**Hand-over after the visit: humanoid upper body for a robot-learning group**

The group records people doing bench work by tele-operation, then trains on the data. It needs two seven-axis humanoid arms on a shoulder beam, with five-finger hands, force sensing in six axes at each wrist, and a camera there. It builds the units itself for its own experiment halls, 60 a year, and its own staff repair them.

- **Payload:** 3 kg in each hand throughout the reach. Operators pause with the arm level, so it should hold there too.
- **Reach:** at least 700 mm from shoulder centre to fingertip. Shoulder centres at most 430 mm apart.
- **Slimness:** forearm and wrist at most 120 mm wide, camera apart, to reach between shelves.
- **Motion:** upper arm and forearm twist 150° each way; the elbow bends 90°; the wrist moves 50° each way about both its axes, also combined. Arm joints reach 150°/s.
- **Mass:** at most 19 kg, as two people lift it onto the stand.
- **Supply:** 48 V, 560 W, from outside. The computer is outside too.
- **Loss of supply:** a loaded arm must not drop freely; it may sink at up to 60°/s.
- **Start:** every arm joint knows its angle at switch-on, without a homing run.
- **Service:** any joint drive is exchanged without soldering. No cables hang along the arms.
- **Surroundings:** indoors, 10 to 35 °C, dry, people close by.

**Given interfaces**

- Their stand has a flat top with six holes for M6 screws: two rows 70 mm apart, three holes to a row at 22 mm pitch. Two 5 mm dowels sit on the rows, diagonally opposite, each 11 mm from the middle.
- Their depth camera is 42 × 42 × 23 mm and 60 g, with USB and two M3 threads 20 mm apart. It should look past the palm.

---

**What a level arm asks**

1. **Size the joints for 3 kg held level.** I take 270 mm for the upper arm, 254 mm for the forearm and a load 200 mm beyond the wrist. The load alone asks 3 × 9.81 × 0.724 = 21 N m of the shoulder, 13 N m of the elbow and 6 N m of the wrist. With the arm's own weight I estimate:

| Joints | Asked, level | Peak | Lasting |
|---|---|---|---|
| J1, J2 shoulder | 38 N m | 42 | 25 |
| J3 twist, J4 elbow | 20 N m | 23 | 9 |
| J5 twist, J6, J7 wrist | 7 N m | 8 | 5.5 |

**Fourteen joints from one pattern**

2. **A hollow module in three diameters: 70, 60 and 52 mm.** Each has a frameless motor, a 51:1 strain-wave gear and a crossed-roller output bearing. At 80% efficiency the shoulder motor must give 38 / (51 × 0.8) = 0.93 N m, and it peaks at 1.05. A 6:1 planetary drive would be easier to back-drive, but 42 N m would then ask 42 / (6 × 0.9) = 7.8 N m of the motor. At the same air-gap shear and 16 mm of iron, that means a rotor of about 108 mm instead of 39.4 mm. It would not fit a slim shoulder.

3. **The shoulder motor reaches back round its rear bearing.** A groove in the end plate takes the windings, so 16 mm of iron fits a 68 mm module. Shear at 25 N m is 0.613 / (π/2 × 0.0394² × 0.016) = 15.7 kPa, about what a closed motor bears for long. The two smaller motors work near 20 kPa at their ratings, so their heat must be measured.

4. **Two magnet rings, one board.** A tube runs from the output back through the rotor. The drive board reads the motor on one face and the output on the other, each as an absolute angle. No homing run is needed. That angle repeats after a turn, so with ±180° of travel both ends would read alike. J1, J3 and J5 therefore each have a fixed and a moving lug, 15° wide, that meet at ±165°. At peak torque J1's lugs take 42 / 0.0365 = 1,150 N, which bends them to about 110 MPa, under half of yield. At full speed the load alone brings 3 × (0.724 × π)² / 2 = 7.8 J; at yield, about 2,500 N, bare lugs would have to give 3 mm. They need buffers, then a test.

**Shoulders, elbows and their yokes**

5. **J1 lies inside the beam.** The shoulder centres stand 384 mm apart. The J1 modules end 49 mm from the middle, which leaves a drum for the power board and a flat seat for the stand.

6. **J2, J4 and J7 sit in barrels held between two cheeks.** One cheek bolts to the output and the other runs on an idler bearing. A single cheek would be lighter, but the output bearing would then take all the bending across the joint. At the shoulder, output and idler bearing stand 58 mm apart and turn 38 N m into a pair of 650 N forces. Dowels carry the joint torque from the shoulder and elbow drive cheeks into the next seat.

7. **The upper arm is a 32 × 22 mm tube in 6061-T6.** Even the whole 38 N m gives 38,000 / 2,500 = 15 MPa in the plain ring. Three times that at a screw hole is still far below yield (about 240 MPa).

**A wrist under 120 mm wide**

8. **J6 moves up the forearm and drives the wrist by belt.** On the wrist axis, beside the J7 barrel, it would need 29.5 + 29.5 + 58.5 = 117.5 mm before any plate or cover. Lying across the forearm, it leaves a width of about 106 mm.

9. **The belt runs 1:1 on 30-tooth pulleys of 5 mm pitch.** At 8 N m it pulls 8 / 0.0239 = 335 N; the belt bears 350 N. That margin is thin, so I specify the high-torque grade. For a load held near people it must also be 15 mm wide, not 9: 350 × 15 / 9 = 583 N, on a forearm 6 mm wider. The side cover would then meet the tool bridge at about 47° of J7, short of the 50° asked, so the wider belt has to come with J7's move (see the check below). A jack screw moves the motor slide ±1.5 mm to set tension.

**Hands that keep their drives**

10. **Six drives sit in each hand.** Tendons from the forearm would lighten it, but they would share the wrist's 13 mm passage with the leads and change length as it bends. Instead, five linear actuators bend the fingers and thumb, and a gear motor swings the thumb. A crossed link curls each tip with its first segment. In mid-travel 150 N × 7 mm gives 1.05 N m at the knuckle, or about 10 N at the pad once the coupled tip takes its share.

**Leads through turning joints**

11. **Four leads run through 9 mm bores:** 48 V, 0 V, bus and camera. A comb at each drive holds the first three, and a rubber grip or a plug holds all four on the next link, with slack between for the twist. Eighteen in-line plugs part the harness at each module and hand.

12. **No brakes yet; the drives short their windings when supply fails.** Brakes would lengthen all fourteen modules. A loaded arm then sinks instead of swinging, but it does come down, so nobody may stand under it. With people close by, each rotor needs a spring-applied brake after all, for over 38 / 51 = 0.75 N m at the shoulder; the added length and mass are to be worked out.

13. **Braking current goes into an 18 ohm resistor in the drum.** At 57 V it burns 57² / 18 = 180 W, against an estimated 170 W from lowering both loaded arms at full speed. That is above the resistor's lasting 100 W, so it holds only for the second or two of a lowering; its heat is to be tested. The 180 W may also fall short: the shoulders alone return 2 × 38 × π × 0.8 = 191 W before motor losses, which must be worked out to size the resistor.

**Making sixty sets a year**

- *Frames:* 6061-T6, milled or turned from stock, with plain bores and few set-ups. Module housings, end plates, output flanges and pulleys are 7075-T6 for their small threads or thin rims.
- *Rotor shafts:* 42CrMo4, turned, with ground seats. Output tubes are 303 stainless, turned.
- *Shells, covers and finger segments:* PA12 sintered from powder. Moulds for some twenty different shells do not suit 60 sets. The arm shells' walls are 2.2 mm; their screws and spigots have play for the process's scatter; finger pin holes are reamed.
- *Sheet parts:* links in 304 stainless, laser-cut with reamed eyes; the camera bracket in bent 5052.
- *Rubber:* finger pads and lead grips cut from sheet; thumb noses moulded.
- *Bought:* motors, brakes (not in the model yet), gear sets, bearings, seals, encoder rings, belts, plugs, finger drives, force sensors and cameras.

**Order of assembly**

1. Build and test each module on the bench, with its leads soldered in.
2. Fit resistor, power board and sockets in the drum; bolt on the sleeves with their J1 modules.
3. Work outward: hub, shoulder barrel, cheeks with J3, arm tube, elbow barrel, cheeks with J5. Join the plugs as each joint closes.
4. Build the forearm frame: slide, pivot, pulleys, belt. Tension the belt, then screw the frame to the top plate.
5. Fit the tool fork with its sensor, then the adapter, camera and hand.
6. Close the shells from behind, join both arms' plugs in the drum and fit its cap, then set the zeros.

*Service:* the top plate covers the jack screw's head. Tensioning the belt again means taking the forearm frame off its three M4 screws. I accept that for a short forearm.

**Check against the brief**

The model below still lacks the changes called for here and in steps 4, 9 and 12; all of them hold up its release.

- *3 kg throughout the reach:* lifting isn't shown yet. Without brakes it asks an estimated 38 of 42 N m at the shoulder, and the rest must accelerate the arm; that must be worked out from weighed links, then tested for some seconds at level. That acceleration, the weight of the brakes and the shift of J7 may together add at most 42 − 38 = 4 N m at the shoulder and 23 − 20 = 3 N m at the elbow. **Holding it level for long: missed.** Raised forward, the straight loaded arm holds for good to about 27° from hanging, where the elbow reaches 9 of its 20 N m. Step 12's brakes must take over at each pause.
- *Reach and shoulders:* met without brakes, about 820 mm against 700 and 384 mm against 430. J1's brakes may push each shoulder out by at most (430 − 384) / 2 = 23 mm.
- *Width:* met without brakes, about 106 mm of the 120 allowed at the forearm (112 with the wider belt) and 104 mm at the wrist. Step 12's brakes may add at most 8 mm to the forearm and 16 mm to the wrist.
- *Twists and elbow:* met, ±160° for the 150° asked and 0 to 100° for 90°. Limits are in software; behind them, lugs stop J1, J3 and J5 at ±165°. The other joints have no hard stops yet and need lugs too.
- *Wrist:* met singly, ±60° and −110° to 90°. **Combined: missed.** With J7 at 50°, J6 has only about 12° each way, because the covers meet the forearm. At −50° J6 keeps its 60°. J7 must move down, clear of the forearm. With 3 kg, a shift of 1 / (3 × 9.81) = 0.034 m already uses up the 1 N m that J6 has to spare, so J6 needs more torque too.
- *Speed:* set to 180 and 220°/s; to be tested under load.
- *Mass:* met by estimate without brakes, 16.4 kg; to be weighed. That leaves 2.6 kg for all fourteen brakes, the wider belts and the changed wrist.
- *Supply:* 48 V met; 560 W is 11.7 A through a 20 A fuse. Consumption in use is to be tested.
- *Loss of supply:* estimated under 50°/s; to be tested.
- *Angle at switch-on:* met; the lugs keep J1, J3 and J5 to 2 × 165 = 330°, within one turn, and the other joints cannot bend past their own links.
- *Service:* met; every module and hand unplugs.
- *Cables:* met along the arms; a short tail shows at each camera.
- *Surroundings:* drive temperature at 35 °C is to be tested. For people close by, a stop button brakes the drives and cuts their supply 0.5 s later; pinching at the joints, and between J1's open lugs, is still to be assessed. Fingertips reach 0.82 × π = 2.6 m/s from the shoulder alone, and over 5 m/s with elbow and wrist, so a safety scanner must trip the same stop before anyone comes within reach; joint gaps that close must be covered or stay 25 mm wide.
- *Stand and camera:* met; the seat has the six M6 threads and two dowel holes, and the bracket takes the two M3 screws. The lenses stand 58 mm off the hand's axis and look 22° outward, past the palm's 23 mm; how much the thumb hides is to be tested.
- *Force sensing:* six axes met, by a bought sensor between each wrist and hand. Its 200 N bears the load's 29 N; its torque rating is still to be had, and must cover 29.4 × (0.200 − 0.076) = 3.6 N m plus the hand's weight.
- *Grip:* against two fingers, the thumb gives an estimated 14 N. With rubber at a friction of 0.6, a pinch carries 2 × 0.6 × 14 = 17 N, or 1.7 kg. Heavier things must lie in curled fingers: four at about 10 N bear 40 N against the 29 N of 3 kg, to be tested. Whether the group needs a stronger pinch is still to be asked. Software keeps the index finger off the opposed thumb.

design.py (build123d, millimetres) builds the pieces and their assembly, and ends with product, the parts list, where each made piece names the folder of its shop programs. Its other words: bodies: what moves as one, the first standing still; joins: how the copies of a body hold; joints: a tree, each at 0 in the pose drawn; loops: pins that close a linkage; couples: gears, screws, belts and cables; cables: drawn only; order: each copy with the way it comes from, and how far; show: about six seconds of the product at work; stands: false if it is held, hung or bolted down; mounted: what a wall, door or bench holds; yearly: how many are made in a year; spec: the ratings, loads, sizes and flows of such a product; drives: what moves each axis; tools: tool points with their payload. Part 1 of 4:

FILE: design.py
"""Two seven-axis humanoid arms on a shoulder beam, with force sensors, wrist cameras and five-finger hands."""

import functools
import math
from collections import defaultdict
from types import SimpleNamespace

from build123d import *


# ---------------------------------------------------------------- Axes
# Each link is drawn as on the left arm, hanging: x outward, y to the rear, z up, the origin on its joint.
SPAN = 1593
BEAM_HEIGHT = 729.2
SHOULDER_X, UPPER_ARM, FOREARM = 192, 270, 254
TOOL_FACE = SPAN / 2 - SHOULDER_X - UPPER_ARM - FOREARM
J3_SEAM, J5_SEAM, SEAM_GAP = 127, 109, 1
J3_TO_ELBOW, J5_TO_WRIST = UPPER_ARM - J3_SEAM, FOREARM - J5_SEAM
LEFT, RIGHT = 1, -1
POSE = {LEFT: (-2, 17.4, -2.7, 38.1, 0, 0, 0), RIGHT: (-0.9, 15.3, 1.1, 31.9, 0, 0, 0)}
RANGES = ((-160, 160), (5, 175), (-160, 160), (0, 100), (-160, 160), (-60, 60), (-128, 90))
# The controller keeps the wrist within this envelope: the wrist covers meet the forearm beyond it, and the optional camera does past J7 = -110. It also keeps the index finger off the opposed thumb.
WRIST_ENVELOPE = ((-110, 60), (15, 60), (30, 28), (45, 16), (60, 4), (90, 0))  # J7, and how far J6 may go each way there
SPEEDS, PAYLOAD, GRASP_AT = (180, 180, 180, 180, 220, 220, 220), 3, (200, 40, 0)  # the payload is held in the hand, between palm and fingers

# ---------------------------------------------------------------- Shells
WALL = 2.2
SHOULDER_BALL, UPPER_ARM_R = 65, 46.5
SHOULDER_WAIST = ((62.3, -22), (56, -45), (50, -65), (47.2, -85), (UPPER_ARM_R, -102))  # radius, z
SHOULDER_RIM, SHOULDER_RIM_RUN = 51, ((49.5, -22), (50, -38), (54.5, -51), (70, -70))  # the bevel round the slot, seen from the front
SHOULDER_SLOT, SHOULDER_SLOT_BOTTOM = 35.5, -38
UPPER_SHELL_END, UPPER_SHELL_TAPER, UPPER_SHELL_BEVEL = -101.6, ((UPPER_ARM_R, -55), (44.2, -108)), 4.5
SLANT_TOP, SLANT_ANGLE, END_ANGLE = -64, 48, 5  # where the slanted end leaves the front of the upper arm
ELBOW_BALL, FOREARM_R, ELBOW_CHEEK = 58, 43.5, 45.5
ELBOW_WAIST = ((56, -24), (52, -44), (46.3, -64), (44, -78), (FOREARM_R, -90))
ELBOW_CHEEK_FALL = ((0, 0), (33.5, 0), (37, 1.1), (130, 1.7))  # radius from the elbow, and how far the cheek has fallen there
ELBOW_RIM, ELBOW_RIM_FRONT = 39, ((39.5, -14), (38, -32), (39.5, -47), (46.5, -64), (62, -80))
ELBOW_RIM_REAR = ((41, -14), (43, -30), (47, -42), (54, -52), (66, -62))
ELBOW_SLOT, ELBOW_SLOT_BOTTOM, ELBOW_SLOT_CORNER = 30, -45, 19
FOREARM_END, SIDE_R, SIDE_X, SIDE_COVER_X, SIDE_BLEND = -83, 32, (36, 55), 60, 12
BELT_CENTRES = 92.5  # a 335 mm belt of 5 mm pitch on two pulleys of 30 teeth
J6_MOTOR_Z = BELT_CENTRES - J5_TO_WRIST
DUCT, DUCT_Z, DUCT_ANGLE = (52, 16, 30), -28, 143  # the cable duct on the forearm: reach, width, length
WRIST_HEAD, WRIST_FLAT = 28.5, 21.5
WRIST_TAIL = ((-17, 26.6, -13), (-35, 23.8, -30), (-52, 22.6, -49), (-67, 21.6, -67), (-79, 13.5, -79), (-90, 0, -82))  # angle on the flat face, then x and z on the rim
WRIST_COVER = ((24, 0.92, 1), (33, 1, 1), (40, 0.9, 0.97), (45, 0.68, 0.87), (48.5, 0.42, 0.62), (50.8, 0.18, 0.27), (52, 0, 0))  # y, and how far out the outline lies across and along
SIDE_COVER_R, FOREARM_WINDOW = (31.6, 27.5), (8, 25)
# Each shell's halves are screwed together from behind at (x, z), and the rear half to the frame at (x, y, z)
SHOULDER_TIES, SHOULDER_ANCHORS = [(x, z) for x in (-39.5, 39.5) for z in (-78, -114)], [(0, 35, -84), (0, 35, -108)]
UPPER_TIES, UPPER_ANCHORS = [(x, z) for x in (-35, 35) for z in (-14, -72)], [(0, 16, -24), (0, 16, -54)]
ELBOW_TIES, ELBOW_ANCHORS = [(x, z) for x in (-35.5, 35.5) for z in (-76, -99)], [(0, 31, -77), (0, 31, -95)]
FOREARM_TIES, FOREARM_ANCHORS = [(-35, -12), (-35, -72), (12, -19.5)], [(8, 25, -7.5), (31, 28, -75.5)]
SIDE_COVER_TIES = [(49, -85), (49, -112)]
WRIST_FRONT_TIES, WRIST_REAR_TIES = [(-8, -40), (8, -40)], [(0, 18.5), (7.5, -61)]
TIE_GRIP, ANCHOR_GRIP, TIE_PLAY = 3, 3.5, 0.6

# ---------------------------------------------------------------- Fits and fasteners
FIT, LOOSE, PRESS, GLUE, BEARING_PRESS, NYLON_PRESS = 0.03, 0.16, 0.03, 0.04, 0.01, 0.02  # on diameter
CLAMP_GAP, DOWEL_LENGTH, WASHER, STEEL_WASHER = 0.1, 10, (2.7, 6, 0.5), (3.2, 7, 0.5)  # what clamps a bearing ring stands CLAMP_GAP off the face behind it
PITCH = {2: 0.4, 2.5: 0.45, 3: 0.5, 4: 0.7, 5: 0.8, 6: 1}
CLEARANCE = {2: 2.4, 2.5: 2.9, 3: 3.4, 4: 4.5}
CAP_HEAD = {2: 3.8, 2.5: 4.5, 3: 5.5, 4: 7}  # ISO 4762
COUNTERBORE = {2: 4.3, 2.5: 5, 3: 6, 4: 7.5}
SUNK_HEAD = 2.24  # ISO 10642, times the thread
ROTOR_BEARING, IDLER_BEARING, PIVOT_BEARING = (15, 24, 5), (17, 26, 5), (25, 41, 8)  # 6802, 6803, crossed rollers

# ---------------------------------------------------------------- Joint modules
# A module's output face lies at z = 0 and looks up; the cable flat looks along +x.
RATIO = 51  # 102 teeth in the circular spline, 100 on the flexspline
CABLE_BORE, TUBE_D, TUBE_HEAD, TUBE_SEAT, TUBE_TAIL, SHAFT_BORE, SHAFT_NOSE, SHAFT_SHOULDER = 9, 11, (14, 1.2), 11.5, 10.5, 12, 14, 17.4
TUBE_SEAL, TUBE_BUSH, CAM_HUB = (11, 17, 4), (13, 4), (20, 9.5)  # in the wave generator; in the rotor shaft: outside and length; outside, and length from the cam's face
TUBE_BUSH_PLAY = 0.15  # as turned; the bore closes when the bush is pressed in
SEAL, WEB_BORE, CUP_WALL, WINDING, CABLE_FLAT, SPRING_T = (15, 23, 3), 20.4, 0.4, 2.5, 3.5, 0.5
PLATE_SPIGOT, PLATE_T, PLATE_BOSS, PILOT_DEPTH, OUTPUT_GRIP = 1.2, 2.5, 5.3, 1.5, 4.5
PLATE_HUB, SPIGOT_WALL = 27, 1.25  # the end plate's hub round the rear bearing; what a groove for the windings leaves of its spigot
BOARD_D, BOARD_FLAT, BOARD_BORE, BOARD_T, BOARD_RISE, BOARD_ROOM, LEAD_RISE = 49, 19.5, 12, 1.6, 8.5, 6.4, 5.1
POST_CIRCLE, POST_D, POST_START, COVER_T, COVER_GRIP = 43, 4.6, 80, 1, 2.6
ENCODER_D, ENCODER_T, ENCODER_GAP, ENCODER_TRACK = 29, 1.2, 1.3, 11.25  # a ring lies ENCODER_GAP off each face of the board, 0.4 over its chip; the chip lies between its two tracks
MOTOR_RING_Z, OUTPUT_RING_Z = ENCODER_GAP - BOARD_RISE, -BOARD_RISE - BOARD_T - ENCODER_GAP  # their read faces, from a module's plate_z
TUBE_END, RING_HUB = ENCODER_T - OUTPUT_RING_Z, 0.9  # the tube ends TUBE_END behind plate_z
HEAT_LAND, HEAT_PAD_T = (18.2, 235, 57), 2  # under the bridges: inner radius, first angle and sweep
LINER_WALL, LINER_FLANGE, COMB_X, COMB_RISE = 0.3, (12.4, 0.5), (-11, -8), 3.2
# The lugs that stop J1, J3 and J5: their width in degrees; then inner and outer radius, from and to in z
STOP_WIDTH, STOPS = 15, {"Sleeve": (35.2, 37.8, 1, 8.8), "Shoulder hub": (33, 37.8, 2.8, 8.8), "Upper arm seat": (26, 32, -8, 3), "Upper arm tube": (24.2, 31.5, -1, 3.8),
                         "Forearm seat": (21.5, 29, -8, -2), "Forearm top plate": (21.3, 24.5, -4, -0.5)}


def module(dish=0, groove=0, **sizes):
    """A long motor reaches back round the rear bearing: the end plate's rim then lies dish behind plate_z, and a groove in its face takes the windings."""
    m = SimpleNamespace(dish=dish, groove=groove, **sizes)
    m.spline_z = -m.flange_t
    m.ring_z = m.spline_z - m.spline_t
    m.mount_z = m.ring_z - 0.5
    m.hat_z = m.mount_z - m.ring_w
    m.housing_z = m.hat_z - m.hat_t
    m.flat_z, m.flat_x = m.housing_z - 8, m.d / 2 - CABLE_FLAT
    m.motor_z = m.housing_z - m.wall
    m.rim_z = m.motor_z - m.stack - 2 + groove
    m.plate_z, m.groove_z = m.rim_z + dish, m.rim_z + PLATE_SPIGOT - groove
    m.board_z = m.plate_z - BOARD_RISE
    m.lead_z = m.board_z - BOARD_T - LEAD_RISE
    m.start, m.tie_start = 180 / m.count, 90 if m.count == 8 else 0
    m.mount_start = m.start if m.count == 8 else 0
    return m


M70 = module(d=70, size=17, motor=60, rotor=39.4, rotor_seat=26, stack=21, dish=1.3, groove=2.2, cup=43, race=56, flange=55, mount_circle=63.5, out_circle=49, screw=3, count=8, flange_t=4.5, spline_t=7.5,
             ring_w=10, hat_t=2.5, wall=6, lip=3, mount_length=20, out_length=22, tie_length=16, radial=16, rated=25, peak=42, amps=12)
M60 = module(d=60, size=14, motor=50, rotor=29.4, rotor_seat=22, stack=13, cup=35.5, race=48, flange=47, mount_circle=54, out_circle=41.5, screw=3, count=8, flange_t=4, spline_t=6.5,
             ring_w=8.5, hat_t=2, wall=6, lip=4, mount_length=20, out_length=20, tie_length=14, radial=0, rated=9, peak=23, amps=8)
M52 = module(d=52, size=11, motor=40, rotor=23.4, rotor_seat=18, stack=13, cup=28, race=41, flange=40, mount_circle=46.5, out_circle=34, screw=2.5, count=6, flange_t=4, spline_t=5.5,
             ring_w=8, hat_t=2, wall=6, lip=3, mount_length=18, out_length=18, tie_length=14, radial=0, rated=5.5, peak=8, amps=4)
MODULES = (M70, M60, M52)
# Each rating is the lesser of what the gear bears and what the motor gives through 51:1 at 80 percent.
# Gears of size 17, 14 and 11 bear 34, 9 and 5.5 N m on average, and 44, 23 and 8.3 as a repeated peak. The motors give 25, 11 and 5.5 N m for good, and 42, 23 and 8 at peak.
# The empty arm holds every pose within its ratings. Level with 3 kg in the hand it asks 38, 20 and 7 N m: under the peaks, so for a lift of some seconds, timed by each drive's heat model.

# ---------------------------------------------------------------- Beam
DRUM_D, DRUM_HALF, CENTRE_HALF, SLEEVE_D, SLEEVE_END, J1_FACE = 94, 46, 38, 76, 119, 117
SEAT_Y, SEAT_Z, SEAT_CORNER, SEAT_CORNER_TOP = 43, -42, 7, -24
SEAT_THREADS, SEAT_DOWELS = [(x, y) for x in (-22, 0, 22) for y in (-35, 35)], [(-11, -35), (11, 35)]  # to the stand
DRUM_SIDE, DRUM_ROOF, DRUM_LEDGE, DRUM_WELL = 32.5, (13, 35), -20, (18, -31)
WINDOW_HALF, WINDOW_Z, CAP_SCREWS, CAP_GRIP = 26, 14, [(-16, 37.5), (16, 37.5)], 4
SLEEVE_CIRCLE, SLEEVE_SPIGOT, SLEEVE_GRIP, SLEEVE_STOP = 85, 3, 3.7, 68.4
SOCKETS = {"Power socket": (-17, 16, 1.5), "Bus socket": (2, 12, 1), "Camera socket": (19, 12, 1)}  # x, thread, pitch
POWER_BOARD, POWER_BOARD_Z, POWER_BOARD_SCREWS = (66, 50), DRUM_LEDGE + WASHER[2], [(x, y) for x in (-20, 20) for y in (-21.2, 21.2)]
BRAKE_RESISTOR, BRAKE_RESISTOR_SCREW = (21, 16, 3.2), 5  # on the floor of the well
INDEX_X, INDEX_SIZE, INDEX_TOP, INDEX_PAD_TOP, INDEX_SCREW_X, INDEX_SCREW_Z, INDEX_PIN_X = 110, 16, 48, 40.5, 106.5, 43, 113.5
HUB_D, HUB_SKIRT, HUB_FLANGE, HUB_SPIGOT, HUB_END, HUB_BORE = 69, 7, 10, 42, 33, 30  # from the J1 output face

# ---------------------------------------------------------------- Yokes: a barrel round the module, between two cheeks
# Z is the joint's axis, toward the drive cheek. A barrel's neck and a cheek's tail point along +x.
CHEEK_T, CAP_T, CAP_SPIGOT, BARREL_SHORT = 6, 1.5, 1.5, 4.5
SHOULDER = SimpleNamespace(m=M70, face=36, barrel=78, cheek_r=30, half=17, end=66, screw=4, screws=[(x, y) for x in (49, 60) for y in (-10.5, 10.5)], dowel=4, dowel_at=(54.5, 14.5), window=None)
ELBOW = SimpleNamespace(m=M60, face=32, barrel=68, cheek_r=27, half=14, end=66, screw=3, screws=[(x, y) for x in (52, 61) for y in (-9, 9)], dowel=3, dowel_at=(56.5, 11.5), window=(48, 62.5))
WRIST = SimpleNamespace(m=M52, face=33, barrel=59, cheek_r=24, half=14, end=74, screw=2.5, screws=[(69, -9), (69, 9)], dowel=0, window=(58, 71))
SHOULDER_NECK, SHOULDER_PAD, NECK_SCREW_X = 62, 39.2, 54
ELBOW_NECK, ELBOW_NECK_END, ELBOW_BLEND, ELBOW_SOCKET, ELBOW_SCREW_X = 46, 68, 4, 24, 59
ARM_TUBE_D, ARM_TUBE_BORE, ARM_FLANGE, OUTPUT_SINK = 32, 22, 50, 3  # an output face lies OUTPUT_SINK past its seam
UPPER_SEAT = SimpleNamespace(m=M60, yoke=SHOULDER, seam=J3_SEAM, top=42, head=80, d=70, anchors=SHOULDER_ANCHORS, rear=(180,))
INDEX_POST, INDEX_POST_Z, INDEX_POST_TURN, INDEX_POST_GRIP = (10, 19), -53, 135, 10  # behind each elbow, toward the inside
FOREARM_SEAT = SimpleNamespace(m=M52, yoke=ELBOW, seam=J5_SEAM, top=47, head=70, d=62, anchors=ELBOW_ANCHORS, rear=(90, 270))

# ---------------------------------------------------------------- Forearm and wrist
TOP_PLATE_R, TOP_PLATE_Z, TOP_PLATE_X, TOP_PLATE_SCREWS = 25, -12.5, 25, [(y, -7.5) for y in (-14, 0, 14)]
PLATE_X, PLATE_R, PLATE_NECK, PLATE_RIB, BELT_TAKE_UP = (18, 30, 35, 39), 28, 20, (46, 80.5), 1.5  # rib, inner face, screw face, outer face; the ribs from and to
PLATE_STEP, JACK_BLOCK, JACK_X = 29, 16.5, 21.5  # where the side plate thickens outward; the end of the block that the belt's jack screw pulls on, and that screw's axis
SLIDE_X, SLIDE_HALF, SLIDE_ENDS, SLIDE_LUG = (22, 28), 26, (-34, 28), (7.5, 5, 19)  # the J6 module's slide; its lug: length, half width, inner face
SLIDE_SCREWS = [(x, way * y) for x, y in ((-29, 12), (24, 16.5)) for way in (1, -1)]  # outside the pulley and inside the belt, where a straight driver reaches them
GUARD_X, GUARD_HALF, GUARD_WALL, GUARD_END, GUARD_POST = (52.5, 57), 6.4, 1.2, 8, (7, 10.5, 4)  # the cable guard over the pulleys; its posts: diameter, y, grip
J6_FACE = SLIDE_X[0] - M52.mount_z
PULLEY_WEB = 46  # the floor of each pulley's recess
PIVOT_X, PIVOT_BORE, PIVOT_COLLAR, PIVOT_CIRCLE, PIVOT_END, RETAINER_T, RETAINER_CIRCLE = 31, 13, 30, 19, 41, 2, 48
TEETH, BELT_PITCH, BELT_W, BELT_BACK, BELT_X, PULLEY_FLANGE = 30, 5, 9, 1.6, (41.5, 51), 51  # HTD 5M
PULLEY_D, GROOVE = round(TEETH * BELT_PITCH / math.pi - 1.14, 1), (2.2, 3.2)
BRIDGE_Z, SENSOR_D, SENSOR_PILOT, SENSOR_BORE, SENSOR_CIRCLE, TOOL_CIRCLE, REBATE = (-66.5, -71.5), 46, 20, 12, 36, 24, 1.5
WRIST_WAIST, INTERFACE, INTERFACE_AT, INTERFACE_SCREWS = (12.5, 8), (26, 27, 4.5), 42.5, [(35, 0), (50, 0)]
ADAPTER_D, ADAPTER_Z, ADAPTER_NECK, ADAPTER_END, ADAPTER_SCREW_Z, CAMERA_LEAD_Z = 50, -85, 36, -108, -103, -91.5
BRACKET_T, BRACKET_CIRCLE, BRACKET_HALF, BRACKET_BEND_X, BRACKET_BEND_R, BRACKET_TAB, CAMERA_TILT = 2, 43, 16, 31, 2, 27, 22
CAMERA, CAMERA_AT, CAMERA_SCREWS, CAMERA_PORT, CAMERA_PLUG = (42, 42, 23), 17, 20, (-18, -6), (14, 5, 6)  # the rear port takes the plug
SENSOR_PINS = [(-25, -74), (-25, -78.3)]  # two pin holes in the force sensor's rim: angle and z
BASE_D, BASE_FLANGE, BASE_BORE, BASE_Z, BASE_FLOOR, PLUG_Z, PLUG_REACH = 48, 56, 16, (-95, -98, -121), -115, -111.5, 43

# ---------------------------------------------------------------- Hand
# The hand is drawn with x toward the fingertips, y toward the palm and z toward the little finger of the left hand.
# Rows: x, then from and to in y, from and to in z, and how full the section is.
PALM = ((121.3, -22, 22, -23, 23, 2.1), (131, -21, 22.5, -29, 29, 2.4), (146, -19, 23, -35.5, 36.5, 2.9), (166, -17, 21.5, -40, 42, 3.4), (190, -15, 19, -42, 45.5, 4), (217, -12.5, 14, -42, 46, 4.8))
FINGER_FIRST = ((9.5, -7.4, 7, -7, 7, 2.8), (16, -7.8, 7.4, -7.3, 7.3, 2.7), (26, -7.4, 7, -7.3, 7.3, 2.9), (35, -6.2, 6, -7.3, 7.3, 3.6), (42, -5.5, 5.5, -7.2, 7.2, 4))
FINGER_TIP = ((7.8, -6.8, 5.6, -6.6, 6.6, 2.6), (14, -6.8, 6.6, -6.8, 6.8, 2.6), (26, -5.2, 7.2, -6.8, 6.8, 2.4), (38, -0.8, 10.4, -6.4, 6.4, 2.3), (45.5, 3.3, 12.3, -5.1, 5.1, 2.1), (49.2, 6.6, 11.9, -3, 3, 2), (50, 8.4, 10.4, -1.1, 1.1, 2))
THUMB_FIRST = ((-7, -10, 3, -8.6, 8.6, 4), (0, -15, 7, -10.2, 10.2, 3.2), (16, -17.5, 9.6, -11.5, 11.5, 2.9), (34, -17, 8, -11, 11, 3), (50, -16, 5.5, -9.5, 9.5, 3.6), (66, -9.5, 4.5, -8.6, 8.6, 3.8), (73, -7.5, 3.5, -8.2, 8.2, 4))
THUMB_TIP = ((8, -8.6, 8.2, -8.4, 8.4, 2.7), (13, -8.8, 8.8, -9, 9, 2.5), (22, -6.5, 7.5, -8, 8, 2.3), (28.5, -3.7, 5.6, -5.7, 5.7, 2.1), (31.4, -1.1, 3.6, -3, 3, 2), (32, 0.3, 2.2, -1.1, 1.1, 2))
PALM_WALL, PALM_COVER_END, TENDON_GROOVES = 1.8, 198, (-19, 2, 22.5)
FRAME_Y, FRAME_BLOCK, FRAME_SCREWS = (4, 7), (120, 127.5, 12, 13), [(y, z) for y in (-7.5, 7.5) for z in (-8.5, 8.5)]
FRAME_OUTLINE = [(168, -36, 20), (200.7, -37.5, 2), (200.7, 40, 2), (168, 38, 20), (131, 22.5, 2), (131, 13, 3.5), (122, 13), (122, -13)]  # x, z, from one side of the swivel round to the other
FRAME_RIB, FRAME_WINDOW = (165, 9), (146, 159, 5.2)  # its end and half width; the window to the thumb's two sockets: from, to and half width
PALM_TIES, HAND_BOARD, HAND_BOARD_Y, HAND_BOARD_SCREWS = [(179, 0), (179, 18.7)], (133, 160, 24), -0.6, [(136.5, -9), (136.5, 9), (156.5, -20.5), (156.5, 20.5)]
FINGERS = {"index": (218, -29, -2, "Fingertip"), "middle": (219, -8.5, 1, "Long fingertip"), "ring": (218, 12, 4, "Fingertip"), "little": (215, 32.5, 7, "Short fingertip")}  # x, z, splay
TIP_LENGTHS = {"Long fingertip": 50, "Fingertip": 46.5, "Short fingertip": 31}
KNUCKLE_Y, KNUCKLE_W, KNUCKLE_TAIL, ROOT_W, TONGUE_W, LINK_T, PLAY, PIN = 2, 19, -50, 12, 8, 2, 0.4, 2
FIRST_LENGTH, FINGER_BEND, TIP_BEND, FINGER_RANGE, HUB_R, EYE_R = 35, 5, 12, 85, 5, 2.7
LEVER, ANCHOR, CRANK = (7, -130), (6.5, 132), (6.5, -142)  # radius and angle: rod pin on the first segment, link pin on the knuckle, link pin on the tip
ACTUATOR, ACTUATOR_FRONT, ACTUATOR_Y, ACTUATOR_SCREWS, ACTUATOR_SIDE_SCREW = (40, 10), -13, -6.2, (-21, -33), -27
SWIVEL_AT, SWIVEL_TURN, SWIVEL_R, SWIVEL_H, SWIVEL_RANGE = (146, 13, -25), 12, 10.5, 21, (-22, 60)
THUMB_ROOT, THUMB_SPREAD, THUMB_JOINT, THUMB_TIP_BEND, THUMB_RANGE = (19, 9), 19, (66, -2), 20, (-20, 15)
THUMB_LEVER, THUMB_ANCHOR, THUMB_CRANK, THUMB_KINK, THUMB_ACTUATOR_FRONT = (0, -9), (0, 6), (6.5, -135), (56, -1.4), 12.5
LINK_W, KINK_W = 3.4, 5  # a link's width, and the thumb link's where it is cranked over its actuator
SWIVEL_MOTOR, SWIVEL_SHAFT, SWIVEL_SCREWS, SWIVEL_PIN_Z, THUMB_PIN = (32, 12), 5, (3, 11), 3.5, 3
SWIVEL_BUSH, SWIVEL_SPAN, SWIVEL_LUG, SWIVEL_PLAY = (SWIVEL_SHAFT + 0.03, 7, 3), 15.5, 5.5, 0.2  # two lugs of the palm frame carry the swivel between them
ACTUATOR_DRIVE, SWIVEL_DRIVE = {"rated": 150, "peak": 210, "speed": 7}, {"rated": 0.5, "peak": 0.8, "speed": 70}  # 150 N at the rod is 10 N at a finger's pad and 14 N at the thumb's
THUMB_SEAM, THUMB_RIBS = 44, range(15, 42, 3)
PAD, FINGER_PAD_AT = (10, 7, 2.5), (0.82, 9.7, 14)  # a pad's floor: x as a share of the fingertip's length, y, slope; it stands 1 proud
THUMB_NOSE, THUMB_PEG = 18, ((0, 5), (9.5, 2.8))  # where the thumb's rubber nose begins; its peg: x from there and radius
KNUCKLE_BACK, KNUCKLE_SLOT, KNUCKLE_LUG, RUNNING = -11.3, -9.2, (5, -5, 8), 0.05  # lug: front, from and to in y
THUMB_PLUGS_X = (149.8, 155.2)  # the sockets of the thumb actuator and the swivel motor

# ---------------------------------------------------------------- Harness
# Four leads run side by side: 48 V and 0 V (0.75 mm2, fine strands in FEP), the CAN pair, and the camera's USB. Lanes and pads are in a module's frame.
CORE, CAMERA_LEAD, SUPPLY_CORE, PHASE_LEAD, SMALL_LEAD, LEAD_PITCH, BENDING = 1.7, 2, 2.6, 2.5, 1, 1.9, 3.02  # a bend's radius is BENDING diameters
LEADS = [SimpleNamespace(d=d, colour=colour, lane=lane * LEAD_PITCH, inlet=inlet, outlet=outlet) for d, colour, lane, inlet, outlet in
         ((CORE, "red", 1.5, (14.3, 11.9), (-17.5, 4.6)), (CORE, "black", 0.5, (14.3, 8), (-17.5, 0.7)), (CORE, "green", -1.5, (14.3, -8), (-17.5, -4)), (CAMERA_LEAD, "blue", -0.5, None, None))]
MOTOR_LEAD, PHASE_ROW, PHASE_PITCH = (16, 253), (-5, 16.2), 8.5  # radius and angle; the middle phase's pad on the board
POWER_INLET, BUS_INLET, BRAKE_OUTLET, ARM_OUTLETS = [(-14, 15.5), (-21, 15.5)], (5, 20.8), [(14, -6), (14, -10)], [(7, 5.5), (7, 1.6), (7, -4)]  # on the power board; the outlets are the left arm's
WIRE_HOLE, SUPPLY_HOLE = 1.6, 2.75
GRIPS = {"Shoulder grip": HUB_BORE, "Seat grip": 11, "Elbow grip": ARM_TUBE_BORE, "Forearm grip": 16, "Wrist grip": PIVOT_BORE}  # the bores that they are pushed into
GROMMETS = {"Pulley grommet": (10, PIVOT_BORE, 11), "Camera grommet": (2.2, 5, 11), "Palm grommet": (8.4, 10, 7.5)}  # bore, outside, length
GRIP_T, GRIP_SQUEEZE, GRIP_SLIT, LEAD_SQUEEZE, CORE_PITCH = 3, 0.3, 0.4, 0.1, 1.1
LINK_PLUG, LINK_NOSE = (10, 10, 4), 4  # each half of an in-line plug: length, width and thickness
DRUM_PLUG, HUB_PLUG, CHEEK_PLUG, ARM_PLUG, FOREARM_PLUG, WRIST_PLUG, HAND_PLUG = (24, 8), 18, 34, 62, (18.6, -17.5), 26, 106  # their middles, from the beam's middle or from a joint
FOREARM_LOOP, GROOVE_Z, PALM_LEAD_Y, HAND_PADS_X, SERVICE_SOCKET_X = -35, -68.3, -2, 135, 139


# ---------------------------------------------------------------- Sketches and lofts
def polar(radius, angle):
    return radius * math.cos(math.radians(angle)), radius * math.sin(math.radians(angle))


def outline(corners, plane=Plane.XY):
    """A sketch through corners (u, v) or (u, v, radius)."""
    spots, edges, ends = [Vector(*c[:2]) for c in corners], [], []
    for k, (corner, p) in enumerate(zip(corners, spots)):
        if len(corner) < 3 or not corner[2]:
            ends.append((p, p))
            continue
        a, b = (spots[k - 1] - p).normalized(), (spots[(k + 1) % len(spots)] - p).normalized()
        half, r = math.acos(a.dot(b)) / 2, corner[2]
        ends.append((p + a * (r / math.tan(half)), p + b * (r / math.tan(half))))
        edges.append(Edge.make_three_point_arc(ends[-1][0], p + (a + b).normalized() * (r / math.sin(half) - r), ends[-1][1]))
    edges += [Edge.make_line(a[1], b[0]) for a, b in zip(ends, ends[1:] + ends[:1]) if (a[1] - b[0]).length > 1e-6]
    return facing(Wire.combine(edges)[0], plane)


def facing(wire, plane):
    face = Face(wire)
    return plane * (face if face.normal_at().Z > 0 else -face)


def half_section(corners):
    """Half a turned section, to revolve about Z: corners (radius, z) or (radius, z, chamfer)."""
    spots, out = [Vector(*c[:2]) for c in corners], []
    for k, (corner, p) in enumerate(zip(corners, spots)):
        out += [p + (q - p).normalized() * corner[2] for q in (spots[k - 1], spots[(k + 1) % len(spots)])] if len(corner) > 2 else [p]
    return outline([(p.X, p.Y) for p in out], Plane.XZ)


def tube(outer, inner, z0, z1):
    return half_section([(inner / 2, z0), (outer / 2, z0), (outer / 2, z1), (inner / 2, z1)])


def oblong(u0, u1, v0, v1, radius=0, plane=Plane.XY):
    return outline([(u0, v0, radius), (u1, v0, radius), (u1, v1, radius), (u0, v1, radius)], plane)


def disc(d, at=(0, 0), plane=Plane.XY):
    return plane * Pos(*at) * Face(Wire.make_circle(d / 2))


def front_plane(y):
    """Sketch in x and z; it extrudes toward the front."""
    return Plane.XZ.offset(-y)


def evenly(rows, count):
    """Rows at even steps, on curves through the given ones that never overshoot them."""
    steps = [math.hypot(b[0] - a[0], max(abs(v - u) for u, v in zip(a[1:5], b[1:5]))) for a, b in zip(rows, rows[1:])]
    rates = [[(v - u) / h for u, v in zip(a, b)] for a, b, h in zip(rows, rows[1:], steps)]
    slopes = [rates[0], *([2 * p * q / (p + q) if p * q > 0 else 0 for p, q in zip(a, b)] for a, b in zip(rates, rates[1:])), rates[-1]]
    for i in range(count):
        s, k = i * sum(steps) / (count - 1), 0
        while k < len(steps) - 1 and s > steps[k]:
            s, k = s - steps[k], k + 1
        t, h = s / steps[k], steps[k]
        yield [(1 + 2 * t) * (1 - t) ** 2 * a + t * (1 - t) ** 2 * h * p + t * t * (3 - 2 * t) * b + t * t * (t - 1) * h * q for a, b, p, q in zip(rows[k], rows[k + 1], slopes[k], slopes[k + 1])]


def loop(points):
    return Face(Wire([Edge.make_spline(points, periodic=True, parameters=list(range(len(points) + 1)))]))


def row_section(row, wall):
    x, y0, y1, z0, z1, n = row
    ways = [polar(1, 10 + 22.5 * k) for k in range(16)]
    reach = [(abs(c) ** n + abs(s) ** n) ** (-1 / n) for c, s in ways]
    return loop([(x, (y0 + y1) / 2 + ((y1 - y0) / 2 - wall) * c * r, (z0 + z1) / 2 + ((z1 - z0) / 2 - wall) * s * r) for (c, s), r in zip(ways, reach)])


def sections(rows, wall=0, count=14):
    """Sections across X to loft through; with a wall, those of the room inside."""
    return [row_section(row, wall) for row in evenly(rows, count)]


def pad(centres, radii, plane=Plane.XY):
    """A sketch that wraps circles, given counter-clockwise."""
    spots, count = [Vector(*c) for c in centres], len(centres)
    outward = [math.degrees(math.atan2((b - a).Y, (b - a).X) - math.acos((r - q) / (b - a).length)) for a, b, r, q in zip(spots, spots[1:] + spots[:1], radii, [*radii[1:], radii[0]])]
    edges = []
    for k, (p, r) in enumerate(zip(spots, radii)):
        a, b = outward[k - 1], outward[k]
        edges += [Edge.make_three_point_arc(*(p + polar(r, a + (b - a) % 360 * t) for t in (0, 0.5, 1))), Edge.make_line(p + polar(r, b), spots[(k + 1) % count] + polar(radii[(k + 1) % count], b))]
    return facing(Wire(edges), plane)


# ---------------------------------------------------------------- Holes. A place has its z axis pointing out of the work, toward the screw's head.
FLIP = Rot(180, 0, 0)


def toward(at, way, x_dir=None):
    return Plane(origin=Vector(at), z_dir=Vector(way), **({"x_dir": Vector(x_dir)} if x_dir else {})).location


def ring(circle, count, z, start=0, flip=False):
    return [Pos(*polar(circle / 2, start + 360 * k / count), z) * (FLIP if flip else Pos()) for k in range(count)]


def radial(d, count, z, start=0):
    return [Rot(0, 0, start + 360 * k / count) * Pos(d / 2, 0, z) * Rot(0, 90, 0) for k in range(count)]


def moved(frame, places, rise=0):
    return [frame * place * Pos(0, 0, rise) for place in places]


def plain(d, depth, **more):
    return SimpleNamespace(**{"d": d, "depth": depth, "pitch": 0, "blind": False, "reamed": False, "sunk": 0, "bore": 0, "bore_depth": 0, **more})


def reamed(d, depth, blind=False):
    return plain(d, depth, reamed=True, blind=blind)


def tapped(d, engaged):
    """A blind thread for a screw that goes in so far."""
    return plain(d, round(engaged + 1.6 * PITCH[d], 1), pitch=PITCH[d], blind=True)


def tapped_through(d, depth, pitch=0):
    return plain(d, depth, pitch=pitch or PITCH[d])


def clear(d, depth):
    return plain(CLEARANCE[d], depth)


def counterbored(d, depth, grip):
    return plain(CLEARANCE[d], depth, bore=COUNTERBORE[d], bore_depth=depth - grip)


def countersunk(d, depth):
    return plain(CLEARANCE[d], depth, sunk=SUNK_HEAD * d)


def flush(d, screw):
    """The diameter on which a countersunk head lies when its rim is just below a round face."""
    return math.floor(10 * math.sqrt(d ** 2 - (SUNK_HEAD * screw) ** 2) - 0.2) / 10


def drilled_depth(hole):
    """How far the drill's full diameter goes."""
    return hole.depth + (round(1.7 * hole.pitch, 1) + 0.7 * hole.reamed if hole.blind else 0)


def drill(places, hole):
    r, core, deep = hole.d / 2, (hole.d - hole.pitch - 0.2 * hole.reamed) / 2, drilled_depth(hole)
    mouth = [(hole.sunk / 2, 0.5), (hole.sunk / 2, 0), (r, r - hole.sunk / 2)] if hole.sunk else [(hole.bore / 2, 0.5), (hole.bore / 2, -hole.bore_depth), (r, -hole.bore_depth)] if hole.bore else [(r, 0.5)]
    end = [(r, -hole.depth), *([(core, -hole.depth), (core, -deep)] if deep > hole.depth else []), (0, -deep - 0.36 * core)] if hole.blind else [(r, -hole.depth), (0, -hole.depth)]
    cutter = Solid.revolve(half_section([(0, 0.5), *mouth, *end]), 360, Axis.Z)
    add([place * cutter for place in places], mode=Mode.SUBTRACT)


def threads(places, d, depth, male=False, pitch=0):
    """The threads of a bought piece, as its entry lists them."""
    return [{"male": male, "d": d, "pitch": pitch or PITCH[d], "from": spot(place), "to": spot(place * Pos(0, 0, -depth))} for place in places]


def spot(place):
    return [round(v, 4) for v in place.position]


def way_of(place, way=(0, 0, 1)):
    return [round(v, 6) for v in (place * Pos(way)).position - place.position]


# ---------------------------------------------------------------- Standard parts
def make_cap_screw(d, length):
    with BuildPart() as screw:
        revolve(half_section([(0, -length), (d / 2, -length, 0.12 * d), (d / 2, 0), (CAP_HEAD[d] / 2, 0), (CAP_HEAD[d] / 2, d, 0.08 * d), (0, d)]), Axis.Z)
        extrude(outline([polar(0.46 * d, 60 * k) for k in range(6)], Plane.XY.offset(d)), -0.55 * d, mode=Mode.SUBTRACT)
    return screw.part


def make_countersunk_screw(d, length):
    head = SUNK_HEAD * d / 2
    with BuildPart() as screw:
        revolve(half_section([(0, -length), (d / 2, -length, 0.1 * d), (d / 2, d / 2 - head), (head, 0), (0, 0)]), Axis.Z)
        extrude(outline([polar(0.37 * d, 60 * k) for k in range(6)]), -0.44 * d, mode=Mode.SUBTRACT)
    return screw.part


def make_tapping_screw(d, length):
    head, high = 0.95 * d, 0.83 * d
    with BuildPart() as screw:
        revolve(half_section([(0, -length), (0.1 * d, -length), (d / 2, 0.8 * d - length), (d / 2, 0), (head, 0), (head, high, 0.33 * d), (0, high)]), Axis.Z)
        for u, v in ((0.45 * d, 0.1 * d), (0.1 * d, 0.45 * d)):
            extrude(oblong(-u, u, -v, v, 0, Plane.XY.offset(high)), -0.45 * d, mode=Mode.SUBTRACT)
    return screw.part


def make_ring(bore, outside, length):
    """A washer, or a grommet."""
    with BuildPart() as sleeve:
        revolve(tube(outside, bore, 0, length), Axis.Z)
    return sleeve.part


def make_pin(d, length):
    """A dowel, or a hinge pin of 48 to 52 HRC whose last 3 mm are knurled; the knurl is drawn plain"""
    with BuildPart() as pin:
        revolve(half_section([(0, 0), (d / 2, 0, d / 10), (d / 2, length, d / 10), (0, length)]), Axis.Z)
    return pin.part


def make_bearing_inner(bore, outside, width):
    with BuildPart() as inner:
        revolve(half_section([(bore / 2, 0, 0.3), (bore / 2 + 1.45, 0), (bore / 2 + 1.45, width), (bore / 2, width, 0.3)]), Axis.Z)
    return inner.part


def make_bearing_outer(bore, outside, width):
    shield, land = bore / 2 + 1.5, outside / 2 - 1.45
    with BuildPart() as outer:
        revolve(half_section([(shield, 0.3), (land, 0.3), (land, 0), (outside / 2, 0, 0.3), (outside / 2, width, 0.3), (land, width), (land, width - 0.3), (shield, width - 0.3)]), Axis.Z)
    return outer.part


def roller_track(radius, z):
    """Where the rings of a crossed-roller bearing meet, from below."""
    return [(radius, z - 1.6), (radius + 1, z), (radius, z + 1.6)]


# ---------------------------------------------------------------- The skin: each body with wall = 0, and the room inside it with a wall
def ball_and_waist(ball, waist, end, wall):
    r, tail = ball - wall, waist[-1][0] - wall
    run = [*(polar(r, a) for a in (72, 54, 36, 18, 0)), *((x - wall * 1.03, z) for x, z in waist[:-1]), (tail, waist[-1][1])]
    return facing(Wire([Edge.make_spline([Vector(p) for p in run], [Vector(polar(1, -18)), Vector(0, -1)], scale=False),
                        *Wire.make_polygon([run[-1], (tail, end), (0, end), (0, run[0][1]), run[0]], close=False).edges()]), Plane.YZ)


def rim_profile(rim, one, other, wall, plane):
    """What is left of a ball seen along its joint: round at the top, and running out into the limb on both sides."""
    run = [*((wall * 1.1 - u, z) for u, z in one[::-1]), *(polar(rim - wall, a) for a in range(170, 0, -20)), *((u - wall * 1.1, z) for u, z in other)]
    return facing(Wire([Edge.make_spline([Vector(p) for p in run]), *Wire.make_polygon([run[0], (run[0][0], -200), (run[-1][0], -200), run[-1]], close=False).edges()]), plane)


@functools.cache
def shoulder_body(wall=0):
    with BuildPart() as body:
        revolve(ball_and_waist(SHOULDER_BALL, SHOULDER_WAIST, SEAM_GAP / 2 - J3_SEAM - wall, wall), Axis.Z)
        extrude(rim_profile(SHOULDER_RIM, SHOULDER_RIM_RUN, SHOULDER_RIM_RUN, wall, Plane.XZ), 80, both=True, mode=Mode.INTERSECT)
    return body.part


def shoulder_slot():
    return outline([(-SHOULDER_SLOT, 80), (-SHOULDER_SLOT, SHOULDER_SLOT_BOTTOM, SHOULDER_SLOT), (SHOULDER_SLOT, SHOULDER_SLOT_BOTTOM, SHOULDER_SLOT), (SHOULDER_SLOT, 80)], Plane.YZ)


@functools.cache
def upper_arm_body(wall=0):
    (r0, z0), (r1, z1) = UPPER_SHELL_TAPER
    top = wall - SEAM_GAP / 2
    with BuildPart() as body:
        revolve(outline([(0, top), (r0 - wall, top), (r0 - wall, z0, 300), (r1 - wall - 0.3, z1), (0, z1)], Plane.XZ), Axis.Z)
        for angle, y, z in ((SLANT_ANGLE, -UPPER_ARM_R, SLANT_TOP), (END_ANGLE, 0, UPPER_SHELL_END)):
            split(bisect_by=Plane((0, y, z), (1, 0, 0), (0, *polar(1, 270 - angle))).offset(-wall), keep=Keep.BOTTOM)
        ends = [f for f in body.faces().filter_by(GeomType.PLANE) if f.normal_at().Z < 0]
        chamfer([e for f in ends for e in f.edges() if e.geom_type != GeomType.LINE], UPPER_SHELL_BEVEL - wall * 0.6)
    return body.part


@functools.cache
def elbow_body(wall=0):
    with BuildPart() as body:
        revolve(ball_and_waist(ELBOW_BALL, ELBOW_WAIST, SEAM_GAP / 2 - J5_SEAM - wall, wall), Axis.Z)
        extrude(rim_profile(ELBOW_RIM, ELBOW_RIM_FRONT, ELBOW_RIM_REAR, wall, Plane.YZ), 80, both=True, mode=Mode.INTERSECT)
        cheek = [(ELBOW_CHEEK - fall - wall, r) for r, fall in ELBOW_CHEEK_FALL]
        revolve(outline([*cheek, *((-x, r) for x, r in cheek[::-1])], Plane.XZ).rotate(Axis.X, 20), Axis.X, mode=Mode.INTERSECT)
    return body.part


def elbow_slot():
    return outline([(-ELBOW_SLOT, 80), (-ELBOW_SLOT, ELBOW_SLOT_BOTTOM, ELBOW_SLOT_CORNER), (ELBOW_SLOT, ELBOW_SLOT_BOTTOM, ELBOW_SLOT_CORNER), (ELBOW_SLOT, 80)], Plane.XZ)


def side_outline(radius, x):
    return oblong(-radius, radius, -J5_TO_WRIST - radius, J6_MOTOR_Z + radius, radius, Plane.YZ.offset(x))


@functools.cache
def forearm_body(wall=0):
    r, top = FOREARM_R - wall, wall - SEAM_GAP / 2
    with BuildPart() as body:
        revolve(tube(2 * r, 0, -280, 20).rotate(Axis.Z, 180), Axis.Z)
        extrude(oblong(wall - SIDE_R, SIDE_R - wall, -240, J6_MOTOR_Z + SIDE_R - wall, SIDE_R - wall, Plane.YZ), SIDE_X[1] + wall)
        fillet([e for e in body.edges() if abs(math.hypot(*tuple(e @ 0.5)[:2]) - r) < 0.01 and (e @ 0.5).X > 1 and -279 < (e @ 0.5).Z < 19], SIDE_BLEND + wall)
        end, x = FOREARM_END + wall, SIDE_X[0] + wall
        extrude(outline([(-60, top), (-60, end), (x, end, 6 + wall), (x, -190), (70, -190), (70, top)], Plane.XZ), 60, both=True, mode=Mode.INTERSECT)
        extrude(oblong(-60, 60, -200, -J5_TO_WRIST, 0, Plane.YZ) - side_outline(SIDE_R - wall, 0), 70, mode=Mode.SUBTRACT)
        reach, width, length = DUCT
        extrude(oblong(r - 6, reach - wall, DUCT_Z - length / 2 + wall, DUCT_Z + length / 2 - wall, 3 - wall, Plane.XZ).rotate(Axis.Z, DUCT_ANGLE), width / 2 - wall, both=True)
    return body.part


def teardrop(y, wide, long, wall):
    """One outline of the wrist cover, so far on the way from its flat round face to its rim."""
    rim = [*((angle, *polar(WRIST_HEAD, angle)) for angle in (90, 60, 30, 0)), *WRIST_TAIL]
    side = []
    for angle, u, v in rim:
        (c, s), (du, dv) = polar(WRIST_FLAT - wall * 0.7, angle), polar(wall, angle if angle > 0 or v < -75 else 0)
        side.append((c + (u - du - c) * wide, s + (v - dv - s) * (wide if angle > 0 else long)))
    return loop([(u, y, v) for u, v in [*((-u, v) for u, v in side[:0:-1]), *side[:-1]]])


@functools.cache
def wrist_body(wall=0):
    shoulder, face = WRIST_COVER[1][0], WRIST_COVER[-1][0]
    with BuildPart() as body:
        loft([teardrop(y - wall * max((y - shoulder) / (face - shoulder), 0.3), wide / 30, long / 30, wall) for y, wide, long in evenly([(y, 30 * wide, 30 * long) for y, wide, long in WRIST_COVER], 11)])
    return body.part


# ---------------------------------------------------------------- Shells, cut from the skin
FRONT, REAR = -1, 1


def from_behind(x, y, z):
    return toward((x, y, z), (0, 1, 0))


def tie_places(ties):
    return [from_behind(x, TIE_GRIP, z) for x, z in ties]


def anchor_places(anchors):
    return [from_behind(x, y + ANCHOR_GRIP, z) for x, y, z in anchors]

def hollow(body, ties, anchors, round_frame=True):
    """The room in a shell, less the bosses that stand in it."""
    with BuildPart() as room:
        add(body(WALL))
        extrude([disc(8, tie, Plane.XZ) for tie in ties], 70, both=True, mode=Mode.SUBTRACT)
        extrude([disc(10, (x, z), front_plane(y - 2 * round_frame)) for x, y, z in anchors], -50, mode=Mode.SUBTRACT)
        if round_frame:
            revolve(tube(2 * anchors[0][1], 0, anchors[-1][2] - 8, anchors[0][2] + 8), Axis.Z)
    return room.part


def close_with_screws(half, ties, anchors):
    """Spigots locate the halves on each other; the screws come from behind"""
    spigots = [disc(5.4 + TIE_PLAY * (half == FRONT), tie, Plane.XZ) for tie in ties]
    if half == FRONT:
        extrude(spigots, 1.3, mode=Mode.SUBTRACT)
        drill([from_behind(x, 0, z) for x, z in ties], plain(2.4, 11.5))
    else:
        extrude(spigots, 1)
        drill([from_behind(x, 70, z) for x, z in ties], plain(2.9 + TIE_PLAY, 71.5, bore=6, bore_depth=70 - TIE_GRIP))
        drill([from_behind(x, y + 50, z) for x, y, z in anchors], plain(CLEARANCE[3], 50.5, bore=6.2, bore_depth=50 - ANCHOR_GRIP))


def keep(half):
    split(bisect_by=Plane.XZ, keep=Keep.TOP if half == FRONT else Keep.BOTTOM)


@functools.cache
def shoulder_shell():
    with BuildPart() as shell:
        add(shoulder_body())
        add(hollow(shoulder_body, SHOULDER_TIES, SHOULDER_ANCHORS), mode=Mode.SUBTRACT)
        extrude(shoulder_slot(), 80, both=True, mode=Mode.SUBTRACT)
    return shell.part


def make_shoulder_shell(half):
    with BuildPart() as shell:
        add(shoulder_shell())
        keep(half)
        close_with_screws(half, SHOULDER_TIES, SHOULDER_ANCHORS)
    return shell.part


def make_upper_arm_shell(half):
    with BuildPart() as shell:
        add(upper_arm_body())
        add(hollow(upper_arm_body, UPPER_TIES, UPPER_ANCHORS), mode=Mode.SUBTRACT)
        revolve(tube(ELBOW_NECK + 1, 0, UPPER_SHELL_END - 6, -80), Axis.Z, mode=Mode.SUBTRACT)
        keep(half)
        close_with_screws(half, UPPER_TIES, UPPER_ANCHORS)
    return shell.part


@functools.cache
def elbow_shell():
    with BuildPart() as shell:
        add(elbow_body())
        add(hollow(elbow_body, ELBOW_TIES, ELBOW_ANCHORS), mode=Mode.SUBTRACT)
        extrude(elbow_slot(), 80, both=True, mode=Mode.SUBTRACT)
    return shell.part


def index_post_place(side):
    """In the frame of the J5 module."""
    return radial(FOREARM_SEAT.head, 1, -INDEX_POST_Z - J5_SEAM - OUTPUT_SINK, -side * INDEX_POST_TURN)[0]


def make_elbow_shell(half, side=LEFT):
    """The front half has both round cheeks whole; the rear one passes the index post."""
    with BuildPart() as front:
        extrude(oblong(-80, 80, -130, 80, 0, Plane.XZ), 80)
        for way in (1, -1):
            extrude(disc(2 * ELBOW_CHEEK_FALL[1][0] - 0.6 + 0.2 * (half == REAR), plane=Plane.YZ.offset(way * (ELBOW_CHEEK - WALL - 0.5))), way * 6)
    with BuildPart() as shell:
        add(elbow_shell())
        add(front.part, mode=Mode.INTERSECT if half == FRONT else Mode.SUBTRACT)
        close_with_screws(half, ELBOW_TIES, ELBOW_ANCHORS)
        if half == REAR:
            x, y = polar(ELBOW_BALL, INDEX_POST_TURN)
            drill([toward((side * x, y, INDEX_POST_Z), (side * x, y, 0))], plain(INDEX_POST[0] + 0.8, 20))
    return shell.part


def side_cover_places(y):
    return [from_behind(x, y, z) for x, z in SIDE_COVER_TIES]


@functools.cache
def forearm_shell():
    with BuildPart() as shell:
        add(forearm_body())
        add(hollow(forearm_body, FOREARM_TIES, FOREARM_ANCHORS, round_frame=False), mode=Mode.SUBTRACT)
        extrude(side_outline(PLATE_R + 0.4, PLATE_X[1] - 0.4) & oblong(-60, 60, -200, -PLATE_RIB[1], 0, Plane.YZ.offset(PLATE_X[1] - 0.4)), 10, mode=Mode.SUBTRACT)
        x, y = FOREARM_WINDOW
        extrude(outline([(x, -y, 20), (PLATE_X[1], -y), (PLATE_X[1], y), (x, y, 20)], Plane.XY.offset(FOREARM_END - 1)), WALL + 1.2, mode=Mode.SUBTRACT)
    return shell.part


@functools.cache
def make_forearm_shell(half, side):
    with BuildPart() as shell:
        if side == RIGHT:
            mirror(make_forearm_shell(half, LEFT), Plane.YZ)
        else:
            add(forearm_shell())
            keep(half)
            close_with_screws(half, FOREARM_TIES, FOREARM_ANCHORS)
            if half == REAR:
                drill(side_cover_places(SIDE_R), plain(2.5, WALL + 0.1))
    return shell.part


def make_side_cover():
    (rim, face), lip = SIDE_COVER_R, SIDE_R - WALL - 0.15
    with BuildPart() as cover:
        loft([side_outline(rim, SIDE_X[1]), side_outline(face, SIDE_COVER_X)])
        extrude(side_outline(lip, SIDE_X[1]), -3)
        loft([side_outline(lip - 1.6, SIDE_X[1] - 4), side_outline(lip - 1.6, SIDE_X[1] + 0.5), side_outline(face - 1.2, SIDE_COVER_X - WALL)], ruled=True, mode=Mode.SUBTRACT)
        for way in (1, -1):
            extrude([oblong(x - 3.5, SIDE_X[1] + 1.5, z - 4, z + 4, 1, front_plane(way * (SIDE_R - WALL))) for x, z in SIDE_COVER_TIES], way * 4.5)
            drill([toward((x, way * (SIDE_R - WALL), z), (0, way, 0)) for x, z in SIDE_COVER_TIES], plain(1.8, 4.6))
    return cover.part


def make_wrist_cover(half):
    """Drawn behind the wrist. The front one is screwed on from inside, so that its face stays clean."""
    ties, seat = WRIST_FRONT_TIES if half == FRONT else WRIST_REAR_TIES, WRIST.face + CHEEK_T
    with BuildPart() as room:
        add(wrist_body(WALL))
        extrude([disc(6 if half == FRONT else 7.4, tie, front_plane(seat)) for tie in ties], -20, mode=Mode.SUBTRACT)
    with BuildPart() as cover:
        add(wrist_body())
        add(room.part, mode=Mode.SUBTRACT)
        extrude(oblong(-40, 40, BRIDGE_Z[1] - 0.4, 40, 0, front_plane(WRIST.face - 0.2)), 20, mode=Mode.SUBTRACT)
        revolve(tube(ADAPTER_D + 1.5, 0, -90, -60), Axis.Z, mode=Mode.SUBTRACT)
        if half == FRONT:
            drill([toward((x, seat, z), (0, -1, 0)) for x, z in ties], plain(1.8, 6.3))
        else:
            drill([from_behind(x, seat + 20, z) for x, z in ties], counterbored(2.5, 20, 3))
    return cover.part


# ---------------------------------------------------------------- Joint module
def mount_places(m, z):
    return ring(m.mount_circle, m.count, z, m.mount_start)


def output_places(m, z):
    return ring(m.out_circle, m.count, z, m.start)


def ring_tie_places(m, z):
    return ring(m.mount_circle, 2, z, 90)


def flange_tie_places(m, z):
    return ring(m.out_circle, 2, z, m.tie_start)


def end_plate_places(m, z):
    return ring(m.d - 6, 3, z, 60, flip=True)


def post_places(z):
    return ring(POST_CIRCLE, 3, z, POST_START, flip=True)


def sleeve_places(m, d):
    return radial(d, m.radial, (m.housing_z + m.motor_z) / 2, 180 / m.radial)


def motor_lead_place(z):
    return Pos(*polar(*MOTOR_LEAD), z)


def make_housing(m):
    """Holds the stator, the shaft seal and the front bearing, which is bonded in and takes the gear's thrust both ways; the flat lets the harness pass to the board."""
    r, seat, nose, pilot = (m.d - LOOSE) / 2, m.motor / 2, m.housing_z + 0.5 + SEAL[2], (m.race - FIT) / 2
    web, stop, bearing = m.motor_z + ROTOR_BEARING[2], m.motor_z - WINDING - 0.3, (ROTOR_BEARING[1] + FIT) / 2
    with BuildPart() as housing:
        revolve(half_section([(WEB_BORE / 2, web), (WEB_BORE / 2, nose - SEAL[2]), (SEAL[1] / 2, nose - SEAL[2]), (SEAL[1] / 2, nose, 0.3), (12.5, nose, 0.3), (12.5, m.housing_z + 1.2),
                              (pilot, m.housing_z + 1.2, 0.3), (pilot, m.housing_z), (r, m.housing_z, 0.4), (r, m.rim_z, 0.3), (seat, m.rim_z, 0.4), (seat, stop), (seat - 1, stop),
                              (seat - 1, m.motor_z), (bearing, m.motor_z, 0.3), (bearing, web)]), Axis.Z)
        extrude(oblong(m.flat_x, m.d, -m.d, m.d, 0, Plane.XY.offset(m.flat_z)), -40, mode=Mode.SUBTRACT)
        drill(mount_places(m, m.housing_z), tapped(m.screw, m.screw + 2.5))
        drill(ring_tie_places(m, m.housing_z), tapped(2, m.tie_length - m.ring_w - m.hat_t))
        drill(end_plate_places(m, m.rim_z), tapped(2, 6 - PLATE_T))
        if m.radial:
            drill(sleeve_places(m, 2 * r), tapped(2.5, 5.2))
    return housing.part


def heat_land(z0, z1):
    inner, start, sweep = HEAT_LAND
    revolve(tube(POST_CIRCLE + POST_D, 2 * inner, z0, z1).rotate(Axis.Z, start), Axis.Z, sweep)


def stop_lug(piece, turn):
    """The fixed lug stands at 90 degrees and the moving one at 270, so that they meet at 165 either way."""
    inner, outer, z0, z1 = STOPS[piece]
    revolve(tube(2 * outer, 2 * inner, z0, z1).rotate(Axis.Z, turn - STOP_WIDTH / 2), Axis.Z, STOP_WIDTH)


def make_heat_pad():
    with BuildPart() as soft:
        heat_land(0, HEAT_PAD_T)
    return soft.part


def make_end_plate(m):
    """Carries the rear bearing with its wave spring, and the drive board on three posts; a land takes the heat of the board's bridges."""
    front, seat, pilot = m.plate_z + PLATE_SPIGOT, ROTOR_BEARING[1] / 2, (m.motor - FIT) / 2
    floor, boss, spigot, back = front - ROTOR_BEARING[2] - SPRING_T, m.plate_z - PLATE_BOSS, m.rim_z + PLATE_SPIGOT, m.rim_z - PLATE_T
    hub, wall = PLATE_HUB / 2, m.motor / 2 - SPIGOT_WALL
    groove = [(hub, front), (hub, m.groove_z), (wall, m.groove_z), (wall, spigot)] if m.groove else []
    with BuildPart() as plate:
        revolve(half_section([(seat, front, 0.3), *groove, (pilot, spigot, 0.3), (pilot, m.rim_z), (m.d / 2 - 1, m.rim_z, 0.3), (m.d / 2 - 1, back), (hub, back),
                              (hub, boss), (WEB_BORE / 2, boss), (WEB_BORE / 2, floor), (seat, floor)]), Axis.Z)
        for place in post_places(back):
            extrude(place * disc(POST_D), back - m.board_z)
        heat_land(m.board_z + HEAT_PAD_T, back)
        extrude(oblong(m.flat_x, m.d, -m.d, m.d, 0, Plane.XY.offset(front)), -20, mode=Mode.SUBTRACT)
        drill(end_plate_places(m, back), clear(2, PLATE_T))
        drill(post_places(m.board_z), tapped(2, 8 - COVER_GRIP - BOARD_T))
        drill([motor_lead_place(back) * FLIP], plain(4, m.groove_z - back))
    return plate.part


def rotor_seats(m):
    """Diameter, from and to: the wave generator's seat, the journal of the seal and front bearing, and the rear journal."""
    journal, face, rear = ROTOR_BEARING[0] + BEARING_PRESS, m.spline_z - 1.2, m.plate_z + PLATE_SPIGOT
    return (SHAFT_NOSE + PRESS, face - CAM_HUB[1], face - TUBE_SEAL[2] - 0.3), (journal, m.motor_z, face - CAM_HUB[1]), (journal, rear - ROTOR_BEARING[2], rear)


def shaft_back(m):
    return m.plate_z + MOTOR_RING_Z + 0.2


def make_rotor_shaft(m, grinding_stock=0):
    """Hardened and tempered as sold: the wave generator's press fit puts 400 MPa into its thin end."""
    (nose, cam, front), _, (journal, step, rear) = ((d / 2 + grinding_stock, *ends) for d, *ends in rotor_seats(m))
    bore, end, shoulder, seat = SHAFT_BORE / 2, (ROTOR_BEARING[0] - GLUE) / 2, SHAFT_SHOULDER / 2, (m.rotor_seat - GLUE) / 2
    collar, back, (bush, deep) = m.motor_z - WINDING, shaft_back(m), TUBE_BUSH
    with BuildPart() as shaft:
        revolve(half_section([(bore, front), (nose, front, 0.3), (nose, cam), (journal, cam, 0.2), (journal, m.motor_z), (shoulder, m.motor_z), (shoulder, m.motor_z - 1),
                              (seat + 1, m.motor_z - 1), (seat + 1, collar), (seat, collar), (seat, rear + 0.8, 0.25 * (seat > shoulder + 1)), (shoulder, rear + 0.8), (shoulder, rear), (journal, rear),
                              (journal, step + 0.5), (end, step), (end, back, 0.3), (bush / 2, back), (bush / 2, back + deep), (bore, back + deep)]), Axis.Z)
    return shaft.part
